People who cannot stand safely need a chair to wash on: a shower chair with a back and two arms. The user lowers onto it by the arms, leans back, sometimes perches at the front to wash, and pushes up to leave. A carer lifts it in and out with one hand and sets its height for each user, without tools. It stays wet for hours in soapy water at up to 40 °C, so no water may stay on the seat or inside the chair. No fixing may touch the skin.

It stands in an 800 mm shower tray, whose flat floor is 700 x 700 mm. We sell to care shops that compare prices, so cost ranks above everything except safety.

We are a furniture maker. We can pay for one large tool for this product, and final assembly is by unskilled hands with simple tools.

| Need | Target or limit |
|---|---|
| Yearly volume | 20,000 |
| User | 110 kg, seated or centred 30 mm behind the front edge, without tipping |
| Overload | 1.5 times that weight, nothing bent for good |
| Leaning back | 300 N, 260 mm above the seat |
| Push on one arm | 540 N |
| Seat height at the front edge | covers 450 to 530 mm, in steps of 30 mm or less |
| Force to free a height setting | 25 N or less |
| Clear width between the arms | 420 mm or more |
| Floor space | within the tray's flat floor at every height |
| Openings under the sitter | under 8 mm at their narrowest, so that no finger is trapped |
| Mass | 5 kg or less |
| Factory cost | EUR 20 or less |

# The design

**What the sitter does to the chair**

110 kg is 1,080 N. On an uneven floor two diagonal legs may carry it all, 540 N each. Wet feet can slide, so I give the floor no credit for holding the legs together. The hard cases are perching at the front, where the seat overhangs, and leaning back, which bends whatever holds the back.

**Standing steady on 700 mm**

Each side is one bent tube: front leg, arm, rear leg. The arm lies straight above the feet, so a downward push on one arm cannot tip the chair sideways. The legs splay 12.5° forward and backward from a 320 mm arm. At full height the feet span 670 mm. At the lowest setting the front feet bear 281 mm ahead of the middle. The perched load acts at 245 mm, and the rim reaches 276 mm. With a 260 mm arm the feet would bear at 251 mm, and full weight on the extreme edge would tip the chair.

| Choice | Taken | Weighed | Why it loses |
|---|---|---|---|
| Leg splay | 12.5° | 0° | feet only 160 mm from the middle; a percher tips it |
| | | 20° | 855 mm deep at full height |
| Frame metal | galvanised steel | aluminium | dearer; welded 6060 keeps about 60 MPa, and the front cross tube sees 142 MPa at this size |
| Seat and back | one shell | two mouldings | needs two large tools |
| Seat support | hoop on two cross tubes | cross tubes alone | 99 mm of seat overhangs in front, and the shell must hold the back by itself |
| Height lock | spring button in a hole | friction clamp | 540 N at a soapy friction of 0.1 needs 5,400 N of squeeze |

Cost settles the metal. The steel weighs about 4.6 kg, and with it the chair misses the mass target, which stays open.

**Tubes that carry the seat to its edges**

Side rails tie each pair of legs under the seat. Two like cross tubes join the rails. The front one sits 30 mm behind the legs' axes, because between the legs it would block the way to the seat's front screws. A hoop lies on both cross tubes, runs under the seat's front and sides, and rises behind the back.

I take 220 MPa as the yield of DX51D strip; its standard guarantees no minimum, so this must be confirmed on delivery. The rails and cross tubes need no bending, so they are of S350GD, which guarantees 350 MPa. At the rated loads, with joints taken as free to turn:

- Arm, 22 x 1.2 mm: 540 N x 320 mm / 4 / 387 mm³ = 112 MPa.
- Rear leg at the rail, full height, feet sliding: 540 N x 104 mm / 387 mm³ = 145 MPa.
- Front cross tube, 19 x 1.6 mm: the overhang raises its load to 1,376 N, so 688 N x 72.5 mm / 351 mm³ = 142 MPa.
- Rear cross tube, same size: a user over the lowest point of the dish puts 594 N on it. If all of that rests on its middle 200 mm, 297 N x 192.5 mm / 351 mm³ = 163 MPa.
- Side rail, same size: with that user seated its rear end carries 219 N, 132 mm from the rear cross tube, so 219 N x 132 mm / 351 mm³ = 82 MPa.
- Hoop's front bar, 19 x 1.2 mm: 1,080 N x 340 mm / 8 / 281 mm³ = 163 MPa if the seat spreads the load along it, before its corners help.
- Hoop behind the back: 150 N x 251 mm / 281 mm³ = 134 MPa.

**One shell that leaves a plain mould**

The shell is polypropylene, which stands soap and is cheap, with a 4 mm wall and a rolled rim. A mould opening straight up could hardly form a hand opening in the steep back, and one opening forward could not form slots in the seat. This one opens 35° forward of upright. Rim, slots, hand opening, ribs and screw bosses all follow that direction, so two halves suffice without slides.

Ribs bear on the hoop and cross tubes. Four screws from below enter blind bosses, so no screw shows on the sitting face. They locate the shell and stop it lifting; they do not carry the sitter.

Twelve slots drain the dish. Each is 8.5 mm wide but cut on the slant, so its throat is 8.5 x cos 35° = 7.0 mm. The carer's hand opening is about 171 x 31 mm on the face, and 25 mm clear along the slant.

**Four legs that a thumb can set**

A 25.4 x 1.2 mm extension slides over each leg. A bought spring button sits in the leg and locks in one of six holes at 25 mm pitch. Its 8 mm shank sees 540 / 50 = 11 MPa in shear, and the tube wall 540 / (8 x 1.2) = 56 MPa in bearing. The button stands 3.7 mm proud of the extension and must go in 4.9 mm to free it.

At full height, leg and extension still overlap by 90 mm. A collar guides the extension on the leg with 0.5 mm of play before coating, and covers its cut edge.

**Water that gets inside**

The leg joint opens upward, so water will enter. Each foot has a 4 mm drain. The rails and cross tubes have 5 mm holes underneath at both ends, which also vent them in welding; the hoop has two under its front. Powder does not reach the bores, so the tube is made from strip that is already galvanised.

**Pieces and how they are made**

| Piece | Count | Material | Process and what it asks |
|---|---|---|---|
| Shell | 1 | PP | injection moulding; even wall, draft, thin ribs |
| Side frame | 2 | DX51D galvanised tube | mandrel bending; one radius, button holes far from the bends |
| Side rails, cross tubes | 2 + 2 | S350GD galvanised tube | saw, notch, drill; saddles that fit the next tube |
| Seat hoop | 1 | DX51D galvanised tube | mandrel bending; one radius for four bends |
| Seat tab | 4 | DX51D strip, 3 mm | blanking; round corners |
| Leg extension | 4 | DX51D galvanised tube | saw, turn the groove, drill in a jig |
| Collar | 4 | PP | injection moulding; a bead low enough to strip |
| Foot | 4 | EPDM | compression moulding round a steel washer |

Bought: spring buttons, hoop plugs, screws and washers. Welded frame and extensions are powder coated; 20,000 a year pays for jigs and for the small moulds.

**Order of assembly**

1. Weld each side frame to its rail. Weld the tabs to the rear cross tube and the hoop.
2. Join the sides with the cross tubes, then weld the hoop on top. Check that the leg ends lie in one plane.
3. Coat the frame and the extensions before any plastic or spring goes in.
4. Plug the hoop. Press feet into the extensions and snap on the collars.
5. Push a button into each leg and slide on its extension.
6. Lower the shell between the arms and drive four screws from below.

**Check against the brief**

| Target | Verdict |
|---|---|
| 110 kg | to be tested: plain tubes reach 163 MPa by these sums, against 220, but drain holes and notches raise that locally; shell also to be tested |
| No tipping when perched | met, by 36 mm at the lowest setting; by 5 mm with full weight on the extreme edge |
| 1.5 times the weight | missed: front bar 245 MPa against 220, without help from its corners; shell 33 MPa. The rear cross tube holds, 244 MPa against 350; the rear leg has next to nothing in hand, 218 MPa against 220 |
| 300 N on the back | hoop met, 134 MPa against 220; rear cross tube, loaded by the seated user as well, to be tested; with the user seated the chair does not tip at either end of travel |
| 540 N on one arm | met: 112 MPa in the arm against 220; a leg stays below the 145 MPa above, since this push alone puts no more than 540 N on a foot |
| Seat height | met, about 430 to 552 mm in 24 mm steps |
| Release force | 17 N by the button's rating; to be tested on coated parts |
| Width between arms | met, 463 mm |
| Floor space | met, 515 x 670 mm at full height |
| Openings under the sitter | met, 7.0 mm |
| No water left on or in it | missed in the feet: their tilt leaves up to 1.5 mm of water beside the central drain and 1.7 mm round the stem's chamfered top, so the floor inside must slope to the drain, and sloping notches must lead inward through the stem's top; the rest to be tested |
| Hours in soapy water | to be tested: welding burns zinc off the bores; if they rust there, they must be waxed |
| No fixing on the skin | met on seat and back, with blind bosses; the front buttons face forward, and must face backward if a trial shows that calves touch them |
| Lifting with one hand | to be tried with wet hands; the opening must grow if 25 mm is too tight |
| Mass | missed, 6.0 kg |
| Cost | not costed; pieces, welding, coating and assembly must be priced against EUR 20 before release; served by steel tube, one large tool, plain two-part moulding and stock hardware |

Weak spots still open:

- With half the weight on each front corner I estimate 22 MPa in the shell, to be tested. PP yields at about that at 40 °C, so nothing is in hand there, and the overload would exceed even its cold yield of about 30 MPa. Deeper ribs must carry the front corners onto the hoop until the estimate falls below 22 / 1.5 = 14.7 MPa, and a shell must then be loaded at 40 °C.
- At the hoop's front drain holes the plain tube sees 1,080 / 340 x (170² − 100²) / 2 / 281 = 107 MPa. A hole's edge can see up to three times that, so it may yield locally under a perched user. This must be worked out with the corners' help, and the holes moved to where the bar bends less if their edges still pass the yield.
- At 1.5 times the weight DX51D would leave the rear cross tube 24 MPa short, hence its S350GD. The hoop and side frames must be ordered in S350GD too, but it guarantees only 16% elongation; the bends stretch their outside by 9.5 / 40 = 24% in the hoop and 11 / 55 = 20% in the side frames, so both must first be tried in it, and widened if they split.
- The hoop weighs about 0.84 kg, most of the mass excess. I keep it because it carries the seat's edges and the back. Whether the stronger strip allows walls thin enough for 5 kg must be worked out; if not, will the buyer take a heavier chair?
- The soles are square to the splayed legs, so each foot stands on its inner edge until the rubber gives. Its grip must be tested on a soapy tray; if it slides, the soles must be moulded to lie flat.

The model that follows has neither the deeper ribs, nor the stronger strip in its hoop and side frames, nor feet that drain fully. Tube steel, shell corners, foot grip, foot drains and the missing costing hold up its release; so does the mass, until it is down to 5 kg or the buyer accepts more.

design.py (build123d, millimetres) builds the pieces and their assembly, and ends with product, the parts list, where each made piece names the folder of its shop programs. Its other words: bodies: what moves as one, the first standing still; joins: how the copies of a body hold; joints: a tree, each at 0 in the pose drawn; after: joints that move first; holds_by: the pair that keeps a setting, or hand, or load; lifted: off the floor for this move; flexible: thin and springy; stops: copies that meet at the end of a range; springs: their two ends; order: each copy with the way it comes from, and how far; show: about six seconds of the product at work; comes_out: pulls right out; carries: the load of its use; yearly: how many are made in a year; spec: the ratings, loads, sizes and flows of such a product; aside: pushed off its place meanwhile.

FILE: design.py
"""Height-adjustable shower chair: a moulded shell on a welded tube frame with four telescoping legs."""
import functools
import math

from build123d import *


# Frame: all tube is seam-welded from galvanised strip, so that its bore is zinc-coated too, and powder coated outside
TUBE_D = 22
TUBE_WALL = 1.2
SIDE_X = 242.5  # middle of the chair to each side frame
ARM_LENGTH = 320  # corner to corner; keeps the front feet ahead of the seat's rim at the lowest setting
LEG_LENGTH = 567  # corner to the leg's end
SPLAY = 12.5
BEND_R = 55
BUTTON_END = 40  # button to the leg's end
BUTTON_HOLE_D = 8.5  # 8.3 when coated, for the 8 mm tube snap button
END_CHAMFER = 0.4
RAIL_D = 19  # side rails, cross tubes and seat hoop
RAIL_WALL = 1.6  # side rails and cross tubes
RAIL_FRONT_Z, RAIL_REAR_Z = 443.1, 455.1  # where a side rail meets the front and the rear leg
FRONT_CROSS_Y, REAR_CROSS_Y = -176.7, 72  # between the side rails; the front one leaves the way to the front screws free
COPE_SHORT = {TUBE_D: 7, RAIL_D: 5}  # a notched tube ends so far short of the axis of the tube that it meets
VENT_D, VENT_END = 5, 22  # at each end: vents a closed tube in welding, and drains it after the baths and in use

# Seat hoop: it lies on both cross tubes, under the seat's front edge and both its sides, and rises behind the back
HOOP_X = 170
HOOP_FRONT, HOOP_REAR = -74, 283  # its corners, from the front cross tube
HOOP_RISE, HOOP_TOE = 75, 15  # the rear bends, and their lean toward each other
HOOP_BACK = 300  # rear corner to the end
HOOP_R = 40
HOOP_DRAIN_X = 100  # under its front, which lies lowest, where it bends least
PLUG_HEAD, PLUG_DEEP, PLUG_SKIN = 3, 11, 1.2  # stock end plug for 19 mm tube; its oversize ribs are drawn as folded in the bore

# Seat tab: lapped under the hoop's front and over the rear cross tube
TAB_W, TAB_T, TAB_R = 20, 3, 3
TAB_LAP, TAB_REACH, TAB_HOLE_AT = 4, 26, 17  # from the tube's axis to the tab's two ends and to its hole
TAB_HOLE_D = 6.6  # takes up the scatter of welding and shrinkage

# Leg extension
EXTENSION_D = 25.4
EXTENSION_WALL = 1.2
EXTENSION_LENGTH = 260
HOLE_D = 8.5
HOLE_COUNT = 6
HOLE_PITCH = 25
FIRST_HOLE = 85  # from the lower end
SETTING = 2  # holes above the lowest
GROOVE_D, GROOVE_W, GROOVE_AT = 24.4, 3, 7  # for the collar's bead, from the upper end

# Collar
COLLAR_D = 29.2
COLLAR_END_D = 28
COLLAR_SKIRT = 19
COLLAR_LIP = 2
COLLAR_R = 1.5
COLLAR_BORE, COLLAR_DRAFT = 25.55, 1  # on the coated extension
BEAD_D, BEAD_W, BEAD_BACK = 24.7, 3.4, 0.9  # snaps into the extension's groove; its back slopes 30 degrees, so that it strips from the core
COLLAR_PLAY = 0.5  # round the bare leg; the coat takes 0.16 of it

# Foot
FOOT_D = 30
FOOT_T = 6
FOOT_R, FOOT_TOP_R = 3, 1.2
STEM_D = 23.1  # light on the bore; the ribs do the gripping
STEM_LENGTH, STEM_LEAD = 20, 1.2
STEM_BORE, STEM_FLOOR = 17.5, 3
STEM_RIB_D, STEM_RIB_H = 24.2, 3  # squeezed into the extension's 23 mm bore
STEM_RIBS = (5, 10, 15)
DRAIN_D = 4
FOOT_WASHER = (25.4, 13.5, 1.6)  # 1/2 inch flat washer: the tube stands on its bare face, and stem and sole join through its bore
FOOT_NEST = 0.5  # the washer's rim stands so far out of the rubber, where the mould centres it

# Shell; its origin lies at the bottom of the dish
SHELL_AT = Vector(0, -40, 462)
WALL = 4
RIM_R = 13
LIP = 24  # depth of the rolled rim
PULL = 35  # the mould opens so far forward of upright
DRAFT, FINE_DRAFT = 1.5, 0.6  # on the rim; on ribs and bosses
FACE_HALF, FLANK_X = 270, 200  # the sitting face runs on past the rim, which trims it
RIDGE_HALF = 42  # the low ridge between the two hollows of the seat
# Sitting face, front to top: y, z in the middle; y, z at FLANK_X; flatness between them; height of the middle ridge
SITTING_ROWS = [
    (-320, 6, -320, 9, 3, 0),
    (-235, 17, -235, 22, 3, 0),
    (-160, 15, -160, 27, 3, 1),
    (-80, 6, -80, 31, 3.5, 2),
    (0, 0, -10, 39, 3.5, 3),
    (75, 8, 50, 57, 3.5, 3),
    (142, 45, 99, 94, 3, 1),
    (177, 119, 130, 147, 2.5, 0),
    (191, 208, 149, 221, 2.2, 0),
    (208, 297, 171, 305, 2, 0),
    (236, 381, 202, 391, 2, 0),
    (272, 460, 240, 472, 2, 0),
]
# Half the outline as seen along the pull at OUTLINE_LEVEL, front to top: x, y, heading
OUTLINE = [(0, -193, 0), (168, -190, 6), (220, -143, 80), (228, -40, 90), (214, 108, 105),
           (193, 178, 90), (213, 255, 70), (224, 316, 90), (182, 385, 152), (0, 424, 180)]
OUTLINE_LEVEL, PAD_LEVELS = 100, (-80, 260)
THROUGH = 100  # openings are cut along the pull, so far each way
HANDLE_AT, HANDLE_LEAN = (0, 222, 345), 19
HANDLE_ARC, HANDLE_W = [(-70, -9), (0, 0), (70, -9)], 31
SLOT_ARC, SLOT_W = [(-23, 0.3), (0, -0.3), (23, 0.3)], 8.5  # 11 at the rounded mouth, under 8 at the throat: it traps no finger
INNER_SLOTS = (35.5, -4, 37, 4, 11)  # x, y of the column's middle; pitch; count; slant
OUTER_SLOTS = (108, -20, 31, 2, 8)
EDGE_R = 1
BOSS_X, BOSS_D, BOSS_REACH = 118, 9.6, 40
RIB_TIP = 2  # with the draft about 0.6 of the wall at the root, whose small radii are left out
RIB_RUN_OUT = 8  # a rib is so much longer at the wall, at each end
CHANNEL_W = 10  # between the middles of the two ribs that cradle the hoop
SEAT_CHANNEL, BACK_CHANNEL = (-25, 195), (105, 282)  # along the hoop, from the front cross tube and from the rear corner
SEAT_RIBS_X = (-71.5, -5, 5, 71.5)  # between the slots, from one cross tube to the other
BEARER_HALF = 100  # a rib stands along each cross tube
BRACES_X, BRACE_W = (-86, -57, -28, 28, 57, 86), 10  # hold that rib upright
SEAT_RIB = [(-120, 447), (-40, 440), (20, 445)]  # y, z of their edges between the cross tubes

# Screws: 4.8 thread-forming, on ISO 7089 M5 washers
SCREW_D, SCREW_LENGTH, SCREW_HEAD_D, SCREW_HEAD_H, SCREW_TIP = 4.8, 19, 9.1, 4, 3.8
PILOT_D = 3.8
WASHER = (10, 5.3, 1)

# Snap button, 8 across and 8 high, for 22 mm tube
BUTTON_D = 8
BUTTON_STAND = 5.4  # above the leg, so that the extension bears on its shank and not on its round tip
BUTTON_RIVET_D = 3.6
SPRING_W, SPRING_T, SPRING_LENGTH, SPRING_BEND = 10, 0.6, 45, 2.4
SPRING_PRESS = 0.3  # the far leaf presses into the leg's bore
SPRING_FREE = 30  # across the leaves as bought; the bore squeezes them to 17, so 12 N seats the button and 17 N frees it

SIN, COS = math.sin(math.radians(SPLAY)), math.cos(math.radians(SPLAY))
TUBE_BORE = TUBE_D - 2 * TUBE_WALL
LEAF_AT = math.sqrt(TUBE_BORE ** 2 - SPRING_W ** 2) / 2  # the edges of both leaves bear on the leg's bore
HOLES = [FIRST_HOLE + k * HOLE_PITCH for k in range(HOLE_COUNT)]
BUTTON_AT = HOLES[SETTING]
LEG_REACH = LEG_LENGTH - BUTTON_END + BUTTON_AT  # corner to the extension's lower end
FOOT_Z = FOOT_R + (FOOT_T - FOOT_R) * COS + (FOOT_D / 2 - FOOT_R) * SIN
FOOT_Y = ARM_LENGTH / 2 + LEG_REACH * SIN
ARM_Z = FOOT_Z + LEG_REACH * COS
SPREAD = FOOT_Y + FOOT_Z * SIN / COS  # where a leg's axis meets the floor
RAIL_FRONT = Vector(0, RAIL_FRONT_Z * SIN / COS - SPREAD, RAIL_FRONT_Z)
RAIL_REAR = Vector(0, SPREAD - RAIL_REAR_Z * SIN / COS, RAIL_REAR_Z)
RAIL = RAIL_REAR - RAIL_FRONT
RAIL_SLOPE = math.degrees(math.atan2(RAIL.Z, RAIL.Y))
FRONT_CROSS, REAR_CROSS = (RAIL_FRONT + RAIL * ((y - RAIL_FRONT.Y) / RAIL.Y) for y in (FRONT_CROSS_Y, REAR_CROSS_Y))
HOOP = Pos(FRONT_CROSS) * Rot(RAIL_SLOPE, 0, 0) * Pos(0, 0, RAIL_D)
RISERS = [Pos(side * HOOP_X, HOOP_REAR) * Rot(0, -side * HOOP_TOE, 0) * Rot(HOOP_RISE - 90, 0, 0) for side in (-1, 1)]  # the hoop's rear corners, z toward its ends
# Each notched tube: half the way between the axes that it meets, their diameter, and their lean at both ends
SIDE_RAIL = (RAIL.length / 2, TUBE_D, [(0, SPLAY + RAIL_SLOPE, 0), (0, RAIL_SLOPE - SPLAY, 0)])
CROSS_TUBE = (SIDE_X, RAIL_D, [(RAIL_SLOPE - 90, 0, 0)] * 2)
TAB_MIDDLE = (TAB_REACH - TAB_LAP) / 2 - TAB_HOLE_AT  # from the hole
TAPER = math.tan(math.radians(FINE_DRAFT))
MOULD = Plane.XY.rotated((PULL, 0, 0))
ON_BASE = (Align.CENTER, Align.CENTER, Align.MIN)
UNDER_BASE = (Align.CENTER, Align.CENTER, Align.MAX)


def sitting_point(x, y, z, flank_y, flank_z, flatness, ridge):
    rise = abs(x / FLANK_X) ** flatness
    return x, y + (flank_y - y) * rise, z + (flank_z - z) * rise + ridge * math.exp(-(x / RIDGE_HALF) ** 2)


@functools.cache
def sitting_face(depth=0):
    """The sitting face carried on past the rim, or the face that lies so deep behind it."""
    if depth:
        face, steps = sitting_face(), [k / 22 for k in range(23)]
        profiles = [[face.position_at(u, k / 18) + face.normal_at(u, k / 18) * depth for u in steps] for k in range(19)]
    else:
        profiles = [[sitting_point(x, *row) for row in SITTING_ROWS] for x in range(-FACE_HALF, FACE_HALF + 1, 30)]
    return Shell.make_loft([Wire([Edge.make_spline(points, parameters=list(range(len(points))))]) for points in profiles]).face()


def behind(depth):
    """All that lies behind the sitting face from that depth on."""
    return Solid.extrude(sitting_face(depth), MOULD.z_dir * -5 * THROUGH)


def outline(level, inset):
    """The shell's outline at a level along the pull, with its draft."""
    inset += (level - OUTLINE_LEVEL) * math.tan(math.radians(DRAFT))
    both = OUTLINE + [(-x, y, -heading) for x, y, heading in OUTLINE[-2::-1]]
    knots = [(Vector(x, y) + Vector(0, inset).rotate(Axis.Z, heading), Vector(1, 0).rotate(Axis.Z, heading)) for x, y, heading in both]
    return MOULD.offset(level) * Wire([Edge.make_spline([start, end], [leaving, arriving]) for (start, leaving), (end, arriving) in zip(knots, knots[1:])])


@functools.cache
def pad(depth):
    """The shell's outer form, filled in from behind, with so much taken off all over."""
    with BuildPart() as body:
        add(Solid.make_loft([outline(level, depth) for level in PAD_LEVELS], ruled=True))
        add(behind(depth), mode=Mode.INTERSECT)
        fillet(max(body.faces(), key=lambda f: f.normal_at().dot(MOULD.z_dir)).edges(), RIM_R - depth)
    return body.part


def on_face(point, depth=WALL / 2):
    """Where the pull through a point lies so deep behind the sitting face, and the normal there."""
    return sitting_face(depth).find_intersection_points(Axis(point, MOULD.z_dir))[0]


def rib(edge):
    """A drafted rib that rises along the pull from its free edge into the wall."""
    steps, sections = math.ceil(edge.length / RIB_RUN_OUT), []
    for t in [k / steps for k in range(steps + 1)]:
        tip, along = edge @ t - SHELL_AT, edge % t
        root, _ = on_face(tip + along * RIB_RUN_OUT * (2 * t - 1))
        across = along.cross(MOULD.z_dir).normalized()
        wide, narrow = across * (RIB_TIP / 2 + (root - tip).dot(MOULD.z_dir) * TAPER), across * RIB_TIP / 2
        sections.append(Wire.make_polygon([root - wide, root + wide, tip + narrow, tip - narrow]))
    return Solid.make_loft(sections)


def boss(place):
    """A drafted screw boss from a seat tab up into the wall."""
    top, normal = on_face(place.position)
    with BuildPart() as post:
        with Locations(place):
            Cone(BOSS_D / 2, BOSS_D / 2 + BOSS_REACH * TAPER, BOSS_REACH, align=ON_BASE)
        split(bisect_by=Plane(top - normal * (WALL / 4), z_dir=normal))
    return post.part


def hoop_bar(d):
    """A round bar bent like the seat hoop."""
    left, right = ([(place * Pos(0, 0, HOOP_BACK)).position, place.position, (place.position.X, HOOP_FRONT)] for place in RISERS)
    with BuildPart() as bar:
        with BuildLine() as path:
            FilletPolyline(*left, *right[::-1], radius=HOOP_R)
        with BuildSketch(Plane(RISERS[0]).offset(HOOP_BACK)):
            Circle(d / 2)
        sweep(path=path.line)
    return bar.part


def supports():
    """Ribs that bear along the hoop and the cross tubes, ribs that span between these tubes, and a screw boss on each tab."""
    tabs = [Pos(-SHELL_AT) * place * Pos(0, 0, TAB_T) for place in TABS]
    to_crown = Pos(Vector(0, 0, RAIL_D / 2) - MOULD.z_dir * RIB_TIP)
    front, rear = (to_crown.position + tube for tube in (FRONT_CROSS, REAR_CROSS))
    bow = [(-HOOP_X, SEAT_CHANNEL[0]), (-HOOP_X, HOOP_FRONT), (HOOP_X, HOOP_FRONT), (HOOP_X, SEAT_CHANNEL[0])]
    edges = [to_crown * HOOP * Wire(FilletPolyline(*bow, radius=HOOP_R).edges())]
    for side in (-CHANNEL_W / 2, CHANNEL_W / 2):
        edges += [HOOP * Edge.make_line(*[(x + side, y) for y in SEAT_CHANNEL]) for x in (-HOOP_X, HOOP_X)]
        edges += [HOOP * place * Edge.make_line(*[(side, 0, z) for z in BACK_CHANNEL]) for place in RISERS]
    for crown in (front, rear):
        edges += [Pos(crown) * Edge.make_line((-BEARER_HALF, 0), (BEARER_HALF, 0))]
        edges += [Pos(crown) * Edge.make_line((x, -BRACE_W / 2), (x, BRACE_W / 2)) for x in BRACES_X]
    edges += [Pos(x, 0) * Edge.make_spline([front, *[(0, y, z) for y, z in SEAT_RIB], rear]) for x in SEAT_RIBS_X]
    ribs, hoop = [rib(edge) for edge in edges], Pos(-SHELL_AT) * HOOP * hoop_bar(RAIL_D)
    with BuildPart() as under:
        add(ribs)
        add(hoop, mode=Mode.SUBTRACT)
        with Locations(FRONT_CROSS - SHELL_AT, REAR_CROSS - SHELL_AT):
            Cylinder(RAIL_D / 2, 2 * SIDE_X, rotation=(0, 90, 0), mode=Mode.SUBTRACT)
        add([boss(tab) for tab in tabs])
        with Locations(*tabs):
            Cone(PILOT_D / 2, PILOT_D / 2 - BOSS_REACH * TAPER, BOSS_REACH, align=ON_BASE, mode=Mode.SUBTRACT)
    return under.part


def make_shell():
    under = supports()
    with BuildSketch(Plane(MOULD.z_dir * -THROUGH)) as slots:
        for x, y, pitch, count, slant in (INNER_SLOTS, OUTER_SLOTS):
            with Locations((x, y)), GridLocations(0, pitch, 1, count):
                SlotArc(Edge.make_three_point_arc(*SLOT_ARC), SLOT_W, rotation=-slant)
        mirror(about=Plane.YZ)
    with BuildSketch(Plane(Location(Vector(HANDLE_AT) - MOULD.z_dir * THROUGH, (90 - HANDLE_LEAN, 0, 0)))) as handle:
        SlotArc(Edge.make_three_point_arc(*HANDLE_ARC), HANDLE_W)
    with BuildPart() as shell:
        add(pad(0))
        add(behind(LIP), mode=Mode.SUBTRACT)
        add(pad(WALL), mode=Mode.SUBTRACT)
        extrude(slots.sketch, 2 * THROUGH, dir=MOULD.z_dir, mode=Mode.SUBTRACT)
        extrude(handle.sketch, 2 * THROUGH, dir=MOULD.z_dir, mode=Mode.SUBTRACT)
        fillet([edge for face in shell.faces().sort_by(SortBy.AREA)[-2:] for wire in face.inner_wires() for edge in wire.edges()], EDGE_R)
        add(under)
    return shell.part


def make_side_frame():
    corner = Vector(0, ARM_LENGTH / 2, 0)
    leg = Vector(0, SIN, -COS)
    with BuildPart() as frame:
        with BuildLine() as path:
            end = corner + leg * LEG_LENGTH
            FilletPolyline((0, -end.Y, end.Z), -corner, corner, end, radius=BEND_R)
        with BuildSketch(Plane(end, z_dir=leg)):
            Circle(TUBE_D / 2)
            Circle(TUBE_BORE / 2, mode=Mode.SUBTRACT)
        sweep(path=path.line)
        chamfer([face.outer_wire().edge() for face in frame.faces().filter_by(GeomType.PLANE)], END_CHAMFER)
        button = end - leg * BUTTON_END
        with BuildSketch(*[Plane((0, way * button.Y, button.Z), z_dir=(0, way * COS, SIN)) for way in (-1, 1)]):
            Circle(BUTTON_HOLE_D / 2)
        extrude(amount=TUBE_D, mode=Mode.SUBTRACT)
    return frame.part


def notched_tube(half, diameter, leans):
    """Tube along x, notched to sit on the two tubes whose axes cross it at -half and half, with two vents underneath."""
    with BuildPart() as tube:
        with BuildSketch(Plane.YZ):
            Circle(RAIL_D / 2)
            Circle(RAIL_D / 2 - RAIL_WALL, mode=Mode.SUBTRACT)
        extrude(amount=half - COPE_SHORT[diameter], both=True)
        with Locations(*[Location((x, 0, 0), lean) for x, lean in zip((-half, half), leans)]):
            Cylinder(diameter / 2, 2 * diameter, mode=Mode.SUBTRACT)
        with GridLocations(2 * (half - VENT_END), 0, 2, 1):
            Cylinder(VENT_D / 2, RAIL_D, align=UNDER_BASE, mode=Mode.SUBTRACT)
    return tube.part


def make_cross_tube():
    return notched_tube(*CROSS_TUBE)


def make_side_rail():
    return notched_tube(*SIDE_RAIL)


def make_seat_hoop():
    bar, bore = hoop_bar(RAIL_D), hoop_bar(RAIL_D - 2 * TUBE_WALL)
    with BuildPart() as hoop:
        add(bar)
        add(bore, mode=Mode.SUBTRACT)
        with Locations((-HOOP_DRAIN_X, HOOP_FRONT), (HOOP_DRAIN_X, HOOP_FRONT)):
            Cylinder(VENT_D / 2, RAIL_D, align=UNDER_BASE, mode=Mode.SUBTRACT)
    return hoop.part


def make_hoop_plug():
    bore = RAIL_D / 2 - TUBE_WALL
    with BuildPart() as plug:
        Cylinder(RAIL_D / 2, PLUG_HEAD, align=ON_BASE)
        fillet(plug.edges().sort_by(Axis.Z)[-1], PLUG_SKIN)
        Cylinder(bore - PLUG_SKIN, PLUG_DEEP, align=UNDER_BASE)
        with Locations(*[(0, 0, -PLUG_DEEP * k / 5) for k in range(1, 5)]):
            Cylinder(bore, 0.9)
        Cylinder(bore - 2 * PLUG_SKIN, PLUG_DEEP, align=UNDER_BASE, mode=Mode.SUBTRACT)
    return plug.part


def make_seat_tab():
    with BuildPart() as tab:
        with BuildSketch():
            with Locations((0, TAB_MIDDLE)):
                RectangleRounded(TAB_W, TAB_LAP + TAB_REACH, TAB_R)
            Circle(TAB_HOLE_D / 2, mode=Mode.SUBTRACT)
        extrude(amount=TAB_T)
    return tab.part


def make_leg_extension():
    with BuildPart() as tube:
        with BuildSketch():
            Circle(EXTENSION_D / 2)
            Circle(EXTENSION_D / 2 - EXTENSION_WALL, mode=Mode.SUBTRACT)
        extrude(amount=EXTENSION_LENGTH)
        chamfer(tube.faces().sort_by(Axis.Z)[-1].outer_wire().edges(), END_CHAMFER)
        with BuildSketch(Plane.XZ):
            with Locations((EXTENSION_D / 2, EXTENSION_LENGTH - GROOVE_AT)):
                Rectangle(EXTENSION_D - GROOVE_D, GROOVE_W)
        revolve(axis=Axis.Z, mode=Mode.SUBTRACT)
        with BuildSketch(Plane.XZ):
            with Locations(*[(0, z) for z in HOLES]):
                Circle(HOLE_D / 2)
        extrude(amount=EXTENSION_D, mode=Mode.SUBTRACT)
    return tube.part


def make_collar():  # the small radii in its bore are left out
    guide, end, taper = (TUBE_D + COLLAR_PLAY) / 2, COLLAR_END_D / 2, math.tan(math.radians(COLLAR_DRAFT))
    bore = [(COLLAR_BORE / 2 + depth * taper, -depth) for depth in (0, GROOVE_AT - BEAD_W / 2, GROOVE_AT + BEAD_W / 2, COLLAR_SKIRT)]
    crest = (BEAD_D / 2, BEAD_W / 2 - BEAD_BACK - GROOVE_AT)
    with BuildPart() as collar:
        with BuildSketch(Plane.XZ) as section:
            with BuildLine():
                Polyline((end, COLLAR_LIP), (guide, COLLAR_LIP), (guide + 0.1, 0), *bore[:2], crest, *bore[2:], (end, -COLLAR_SKIRT))
                ThreePointArc((end, -COLLAR_SKIRT), (COLLAR_D / 2, (COLLAR_LIP - COLLAR_SKIRT) / 2), (end, COLLAR_LIP))
            make_face()
            fillet(section.vertices().group_by(Axis.Y)[-1].sort_by(Axis.X)[-1], COLLAR_R)
        revolve(axis=Axis.Z)
    return collar.part

def make_foot():
    washer = IN_FOOT * make_foot_washer()
    with BuildPart() as foot:
        with Locations((0, 0, -FOOT_T)):
            Cylinder(FOOT_D / 2, FOOT_T - FOOT_NEST, align=ON_BASE)
        fillet(foot.edges().sort_by(Axis.Z)[0], FOOT_R)
        fillet(foot.edges().sort_by(Axis.Z)[-1], FOOT_TOP_R)
        with Locations((0, 0, -FOOT_NEST)):
            Cylinder(STEM_D / 2, STEM_LENGTH + FOOT_NEST, align=ON_BASE)
        chamfer(foot.edges().sort_by(Axis.Z)[-1], STEM_LEAD)
        with Locations(*[(0, 0, z) for z in STEM_RIBS]):
            Cone(STEM_RIB_D / 2, STEM_D / 2, STEM_RIB_H)
        with Locations((0, 0, STEM_FLOOR)):
            Cone(STEM_BORE / 2, STEM_BORE / 2 + 0.3, STEM_LENGTH, align=ON_BASE, mode=Mode.SUBTRACT)
        add(washer, mode=Mode.SUBTRACT)
        Hole(DRAIN_D / 2)
    return foot.part

def make_button_spring():
    z, flat = LEAF_AT - SPRING_T / 2, BUTTON_D / 2 + 2
    far, back = -z - SPRING_PRESS, flat + SPRING_T / 2 - SPRING_LENGTH
    with BuildPart() as spring:
        with BuildSketch(Plane.XZ):
            with BuildLine():
                FilletPolyline((flat, z), (-flat, z), (back, SPRING_BEND), (back, -SPRING_BEND), (-flat, far), (flat, far), radius=1.8)
            trace(line_width=SPRING_T)
        extrude(amount=SPRING_W / 2, both=True)
        fillet(spring.faces().sort_by(Axis.X)[-2:].edges().filter_by(Axis.Z), 0.3 * SPRING_W)
        Cylinder(BUTTON_RIVET_D / 2, TUBE_D, align=ON_BASE, mode=Mode.SUBTRACT)
    return spring.part


def make_button():
    with BuildPart() as button:
        with Locations((0, 0, LEAF_AT)):
            Cylinder(BUTTON_D / 2, TUBE_D / 2 + BUTTON_STAND - LEAF_AT, align=ON_BASE)
            Cylinder(BUTTON_RIVET_D / 2, SPRING_T, align=UNDER_BASE)
        with Locations((0, 0, LEAF_AT - SPRING_T)):
            Cylinder(BUTTON_RIVET_D / 2 + 0.6, 0.7, align=UNDER_BASE)
        fillet(button.edges().sort_by(Axis.Z)[-1], 0.4 * BUTTON_D)
    return button.part


def make_screw():
    with BuildPart() as screw:
        Cylinder(SCREW_HEAD_D / 2, SCREW_HEAD_H, align=ON_BASE)
        fillet(screw.edges().sort_by(Axis.Z)[-1], 1.7)
        with BuildSketch(Plane.XY.offset(SCREW_HEAD_H)):
            Rectangle(4.8, 1)
            Rectangle(1, 4.8)
        extrude(amount=-2.4, mode=Mode.SUBTRACT)
        Cylinder(SCREW_D / 2, SCREW_LENGTH - SCREW_TIP, align=UNDER_BASE)
        with Locations((0, 0, -SCREW_LENGTH)):
            Cone(0.5, SCREW_D / 2, SCREW_TIP, align=ON_BASE)
    return screw.part


def plain_washer(outside, bore, thickness):
    with BuildPart() as washer:
        Cylinder(outside / 2, thickness, align=ON_BASE)
        Hole(bore / 2)
    return washer.part


def make_washer():
    return plain_washer(*WASHER)


def make_foot_washer():
    return plain_washer(*FOOT_WASHER)


# Each leg's place: the extension's lower end, z up the leg, the holes toward -y; the rear legs' holes face backward
LEGS = {name: Pos(x, 0, 0) * Rot(0, 0, turn) * Pos(0, -FOOT_Y, FOOT_Z) * Rot(-SPLAY, 0, 0)
        for name, x, turn in (("front left", -SIDE_X, 0), ("front right", SIDE_X, 0), ("rear left", -SIDE_X, 180), ("rear right", SIDE_X, 180))}
BUTTON = Plane((0, 0, BUTTON_AT), x_dir=(0, 0, -1), z_dir=(0, -1, 0)).location
IN_FOOT = Pos(0, 0, -FOOT_WASHER[2])
# Each seat tab's place: its hole, on its underside, z along the pull
TABS = [Pos(tube) * MOULD.location * Pos(x, TAB_HOLE_AT, level)
        for tube, level in (((HOOP * Pos(0, HOOP_FRONT)).position, -RAIL_D / 2 - TAB_T), (REAR_CROSS, RAIL_D / 2)) for x in (-BOSS_X, BOSS_X)]

if __name__ == "__main__":
    side_frame, side_rail, cross_tube = make_side_frame(), make_side_rail(), make_cross_tube()
    tab, plug = make_seat_tab(), make_hoop_plug()
    extension, collar, foot, foot_washer = make_leg_extension(), make_collar(), make_foot(), make_foot_washer()
    button, spring, screw, washer = make_button(), make_button_spring(), make_screw(), make_washer()
    assembly = Compound(children=[
        Pos(SHELL_AT) * make_shell(),  # Shell-1
        *[Pos(x, 0, ARM_Z) * side_frame for x in (-SIDE_X, SIDE_X)],  # Side frame
        *[Pos(x, 0, 0) * Pos(RAIL_FRONT + RAIL / 2) * Rot(RAIL_SLOPE, 0, 90) * side_rail for x in (-SIDE_X, SIDE_X)],  # Side rail
        *[Pos(place) * cross_tube for place in (FRONT_CROSS, REAR_CROSS)],  # Cross tube
        HOOP * make_seat_hoop(),  # Seat hoop-1
        *[HOOP * place * Pos(0, 0, HOOP_BACK) * plug for place in RISERS],  # Hoop plug
        *[place * tab for place in TABS],  # Seat tab
        *[leg * extension for leg in LEGS.values()],  # Leg extension
        *[leg * Pos(0, 0, EXTENSION_LENGTH) * collar for leg in LEGS.values()],  # Collar
        *[leg * foot for leg in LEGS.values()],  # Foot
        *[leg * IN_FOOT * foot_washer for leg in LEGS.values()],  # Foot washer
        *[leg * BUTTON * button for leg in LEGS.values()],  # Button
        *[leg * BUTTON * spring for leg in LEGS.values()],  # Button spring
        *[place * Rot(180, 0, 0) * washer for place in TABS],  # Washer
        *[place * Rot(180, 0, 0) * Pos(0, 0, WASHER[2]) * screw for place in TABS],  # Screw
    ])

STEEL = {"material": "galvanised steel DX51D", "finish": "#ddd3bd paint"}
STRAIGHT_STEEL = {**STEEL, "material": "galvanised steel S350GD"}  # for tubes that are not bent
SNAP_BUTTON = {"bought": f"stainless V-spring snap button, 8 x 8 mm, {SPRING_FREE} mm open, 17 N, for 22 x 1.2 tube", "finish": "stainless steel"}
STAINLESS = {"material": "stainless steel 304", "finish": "stainless steel"}
IN_STOP, PULLED_OFF = (end + BUTTON_END - BUTTON_AT for end in (STEM_LENGTH, EXTENSION_LENGTH + COLLAR_LIP))
LOWEST, HIGHEST = HOLES[0] - BUTTON_AT, HOLES[-1] - BUTTON_AT
DRAIN = SHELL_AT + Vector(INNER_SLOTS[0], INNER_SLOTS[1] + INNER_SLOTS[2] / 2)  # the slot at the bottom of a hollow
NUMBERED = list(enumerate(LEGS, 1))


def way(place, x, y, z):
    """A direction of a placed piece, in the chair's frame."""
    return (place * Pos(x, y, z)).position - place.position


def all_legs(joint, value):
    return {f"{name} {joint}": value for name in LEGS}


product = {
    "name": "Height-adjustable shower chair",
    "yearly": 20000,
    "pieces": {
        "Shell": {"folder": "shell", "material": "PP", "finish": "#e6e6e2 plastic"},
        "Side frame": {"folder": "side_frame", **STEEL},
        "Side rail": {"folder": "side_rail", **STRAIGHT_STEEL},
        "Cross tube": {"folder": "cross_tube", **STRAIGHT_STEEL},
        "Seat hoop": {"folder": "seat_hoop", **STEEL},
        "Seat tab": {"folder": "seat_tab", **STEEL},
        "Leg extension": {"folder": "leg_extension", **STEEL},
        "Collar": {"folder": "collar", "material": "PP", "finish": "#ddd3bd plastic"},
        "Foot": {"folder": "foot", "material": "rubber EPDM", "finish": "#6a5c44 rubber"},
        "Button": {**SNAP_BUTTON, "material": "stainless steel 304", "grams": 3},
        "Button spring": {**SNAP_BUTTON, "material": "stainless spring steel 301", "grams": 4.2, "flexible": True},
        "Screw": {"bought": f"TAPPING {SCREW_D}x{SCREW_LENGTH}", **STAINLESS},
        "Washer": {"bought": "ISO7089 M5", **STAINLESS},
        "Foot washer": {"bought": "flat washer 1/2 inch, 25.4 x 13.5 x 1.6", **STAINLESS, "grams": 4.6},
        "Hoop plug": {"bought": "ribbed tube end plug for tube dia. 19 x 1-2", "material": "LDPE", "finish": "#ddd3bd plastic", "grams": 1.4},
    },
    "bodies": {"frame": ["Side frame-1"], **{name: [f"Leg extension-{n}", f"Collar-{n}", f"Foot-{n}", f"Foot washer-{n}"] for n, name in NUMBERED},
               **{f"{name} button": [f"Button-{n}"] for n, name in NUMBERED}},
    "joins": [
        *[[f"Side rail-{n}", f"Side frame-{n}", "weld"] for n in (1, 2)],  # MIG, all round
        *[[f"Cross tube-{k}", f"Side rail-{n}", "weld"] for k in (1, 2) for n in (1, 2)],  # MIG, all round
        *[[f"Seat tab-{n}", tube, "weld"] for n, tube in enumerate(["Seat hoop-1"] * 2 + ["Cross tube-2"] * 2, 1)],  # MIG, both sides of the lap
        *[["Seat hoop-1", tube, "weld"] for tube in ("Cross tube-1", "Cross tube-2")],  # MIG, round each crossing
        *[[f"Hoop plug-{n}", "Seat hoop-1", "press"] for n in (1, 2)],
        *[[f"Collar-{n}", f"Leg extension-{n}", "snap"] for n, _ in NUMBERED],
        *[[f"Foot-{n}", f"Leg extension-{n}", "press"] for n, _ in NUMBERED],
        *[[f"Foot-{n}", f"Foot washer-{n}", "overmould"] for n, _ in NUMBERED],
    ],
    "joints": [joint for n, name in NUMBERED for joint in (
        {"name": f"{name} button", "type": "slide", "on": "frame", "moves": f"{name} button", "at": (LEGS[name] * BUTTON).position,
         "axis": way(LEGS[name], 0, 1, 0), "range": [0, BUTTON_STAND]},
        {"name": f"{name} leg", "type": "slide", "on": "frame", "moves": name, "at": LEGS[name].position,
         "axis": way(LEGS[name], 0, 0, -1), "range": [IN_STOP, PULLED_OFF], "after": {f"{name} button": BUTTON_STAND},
         "holds_by": [f"Button-{n}", f"Leg extension-{n}"], "comes_out": True, "lifted": True})],
    "springs": [{"copy": f"Button spring-{n}", "from": ["frame", (LEGS[name] * BUTTON * Pos(0, 0, -LEAF_AT)).position],
                 "to": [f"{name} button", (LEGS[name] * BUTTON * Pos(0, 0, LEAF_AT)).position]} for n, name in NUMBERED],
    "stops": [{"joint": f"{name} leg", "at": IN_STOP, "between": [f"Foot-{n}", f"Side frame-{2 - n % 2}"]} for n, name in NUMBERED],
    "order": [
        {"put": ["Side frame-1"]},
        {"put": ["Side rail-1"], "from": [0, 0, -1], "travel": 150},
        {"group": "rear cross", "steps": [{"put": ["Cross tube-2"]}, {"put": ["Seat tab-3", "Seat tab-4"], "from": MOULD.z_dir, "travel": 20}]},
        {"put": ["Cross tube-1"], "from": [1, 0, 0], "travel": 30},
        {"put": ["@rear cross"], "from": [1, 0, 0], "travel": 30},
        {"group": "right side", "steps": [{"put": ["Side frame-2"]}, {"put": ["Side rail-2"], "from": [0, 0, -1], "travel": 150}]},
        {"put": ["@right side"], "from": [1, 0, 0], "travel": 40},
        {"group": "hoop", "steps": [{"put": ["Seat hoop-1"]}, {"put": ["Seat tab-1", "Seat tab-2"], "from": -MOULD.z_dir, "travel": 20}]},
        {"put": ["@hoop"], "from": [0, 0, 1], "travel": 300},  # the frame is coated after this step
        *[{"put": [f"Hoop plug-{n}"], "from": way(HOOP * place, 0, 0, 1), "travel": PLUG_DEEP + 5} for n, place in enumerate(RISERS, 1)],
        *[step for n, name in NUMBERED for step in (
            {"put": [f"Button-{n}", f"Button spring-{n}"], "path": [way(LEGS[name], 0, BUTTON_STAND + 1.5, 0), way(LEGS[name], 0, 0, -BUTTON_END - SPRING_LENGTH)]},
            {"group": f"{name} foot", "steps": [{"put": [f"Foot washer-{n}"]}, {"put": [f"Foot-{n}"], "from": way(LEGS[name], 0, 0, -1), "travel": STEM_LENGTH + 5}]},  # moulded round its washer
            {"group": name, "steps": [{"put": [f"Leg extension-{n}"]},
                                      {"put": [f"@{name} foot"], "from": way(LEGS[name], 0, 0, -1), "travel": STEM_LENGTH + 5},
                                      {"put": [f"Collar-{n}"], "from": way(LEGS[name], 0, 0, 1), "travel": COLLAR_SKIRT + 5}]},
            {"put": [f"@{name}"], "from": way(LEGS[name], 0, 0, -1), "travel": EXTENSION_LENGTH, "aside": {f"Button-{n}": way(LEGS[name], 0, BUTTON_STAND, 0)}})],
        {"put": ["Shell-1"], "from": MOULD.z_dir, "travel": 600},
        {"put": [f"Washer-{n}" for n in range(1, 5)], "from": -MOULD.z_dir, "travel": 20},
        {"put": [f"Screw-{n}" for n in range(1, 5)], "from": -MOULD.z_dir, "travel": SCREW_LENGTH + 5},
    ],
    "show": [
        {"move": all_legs("button", BUTTON_STAND), "seconds": 0.5},
        {"move": all_legs("leg", LOWEST), "seconds": 1},
        {"move": all_legs("button", 0), "seconds": 0.5},
        {"move": all_legs("button", BUTTON_STAND), "seconds": 0.5},
        {"move": all_legs("leg", HIGHEST), "seconds": 1.5},
        {"move": all_legs("button", 0), "seconds": 0.5},
        {"move": all_legs("button", BUTTON_STAND), "seconds": 0.5},
        {"move": all_legs("leg", 0), "seconds": 1},
        {"move": all_legs("button", 0), "seconds": 0.5},
    ],
    "carries": [{"on": ["Shell-1"], "newtons": 1080}],  # a user of 110 kg
    "spec": {
        "size": [515, 637, 840],
        "grams": 5980,
        "loads": [
            {"on": "Shell-1", "newtons": 300, "way": [0, 1, 0], "at": SHELL_AT + Vector(0, 200, 260)},  # leaning back
            {"on": "Shell-1", "newtons": 1080, "way": [0, 0, -1], "at": SHELL_AT + Vector(0, -205, 18)},  # perched on the front edge
            {"on": "Shell-1", "newtons": 540, "way": [0, 0, -1], "at": SHELL_AT + Vector(195, -20, 33)},  # pushing up from the seat's side
            {"on": "Side frame-2", "newtons": 540, "way": [0, 0, -1], "at": [SIDE_X, 0, ARM_Z + TUBE_D / 2]},  # half the user's weight on one arm
        ],
        "flows": [{"of": "water", "bar": 0, "in": DRAIN + MOULD.z_dir, "out": DRAIN - MOULD.z_dir * 2, "bore": 6}],
    },
}
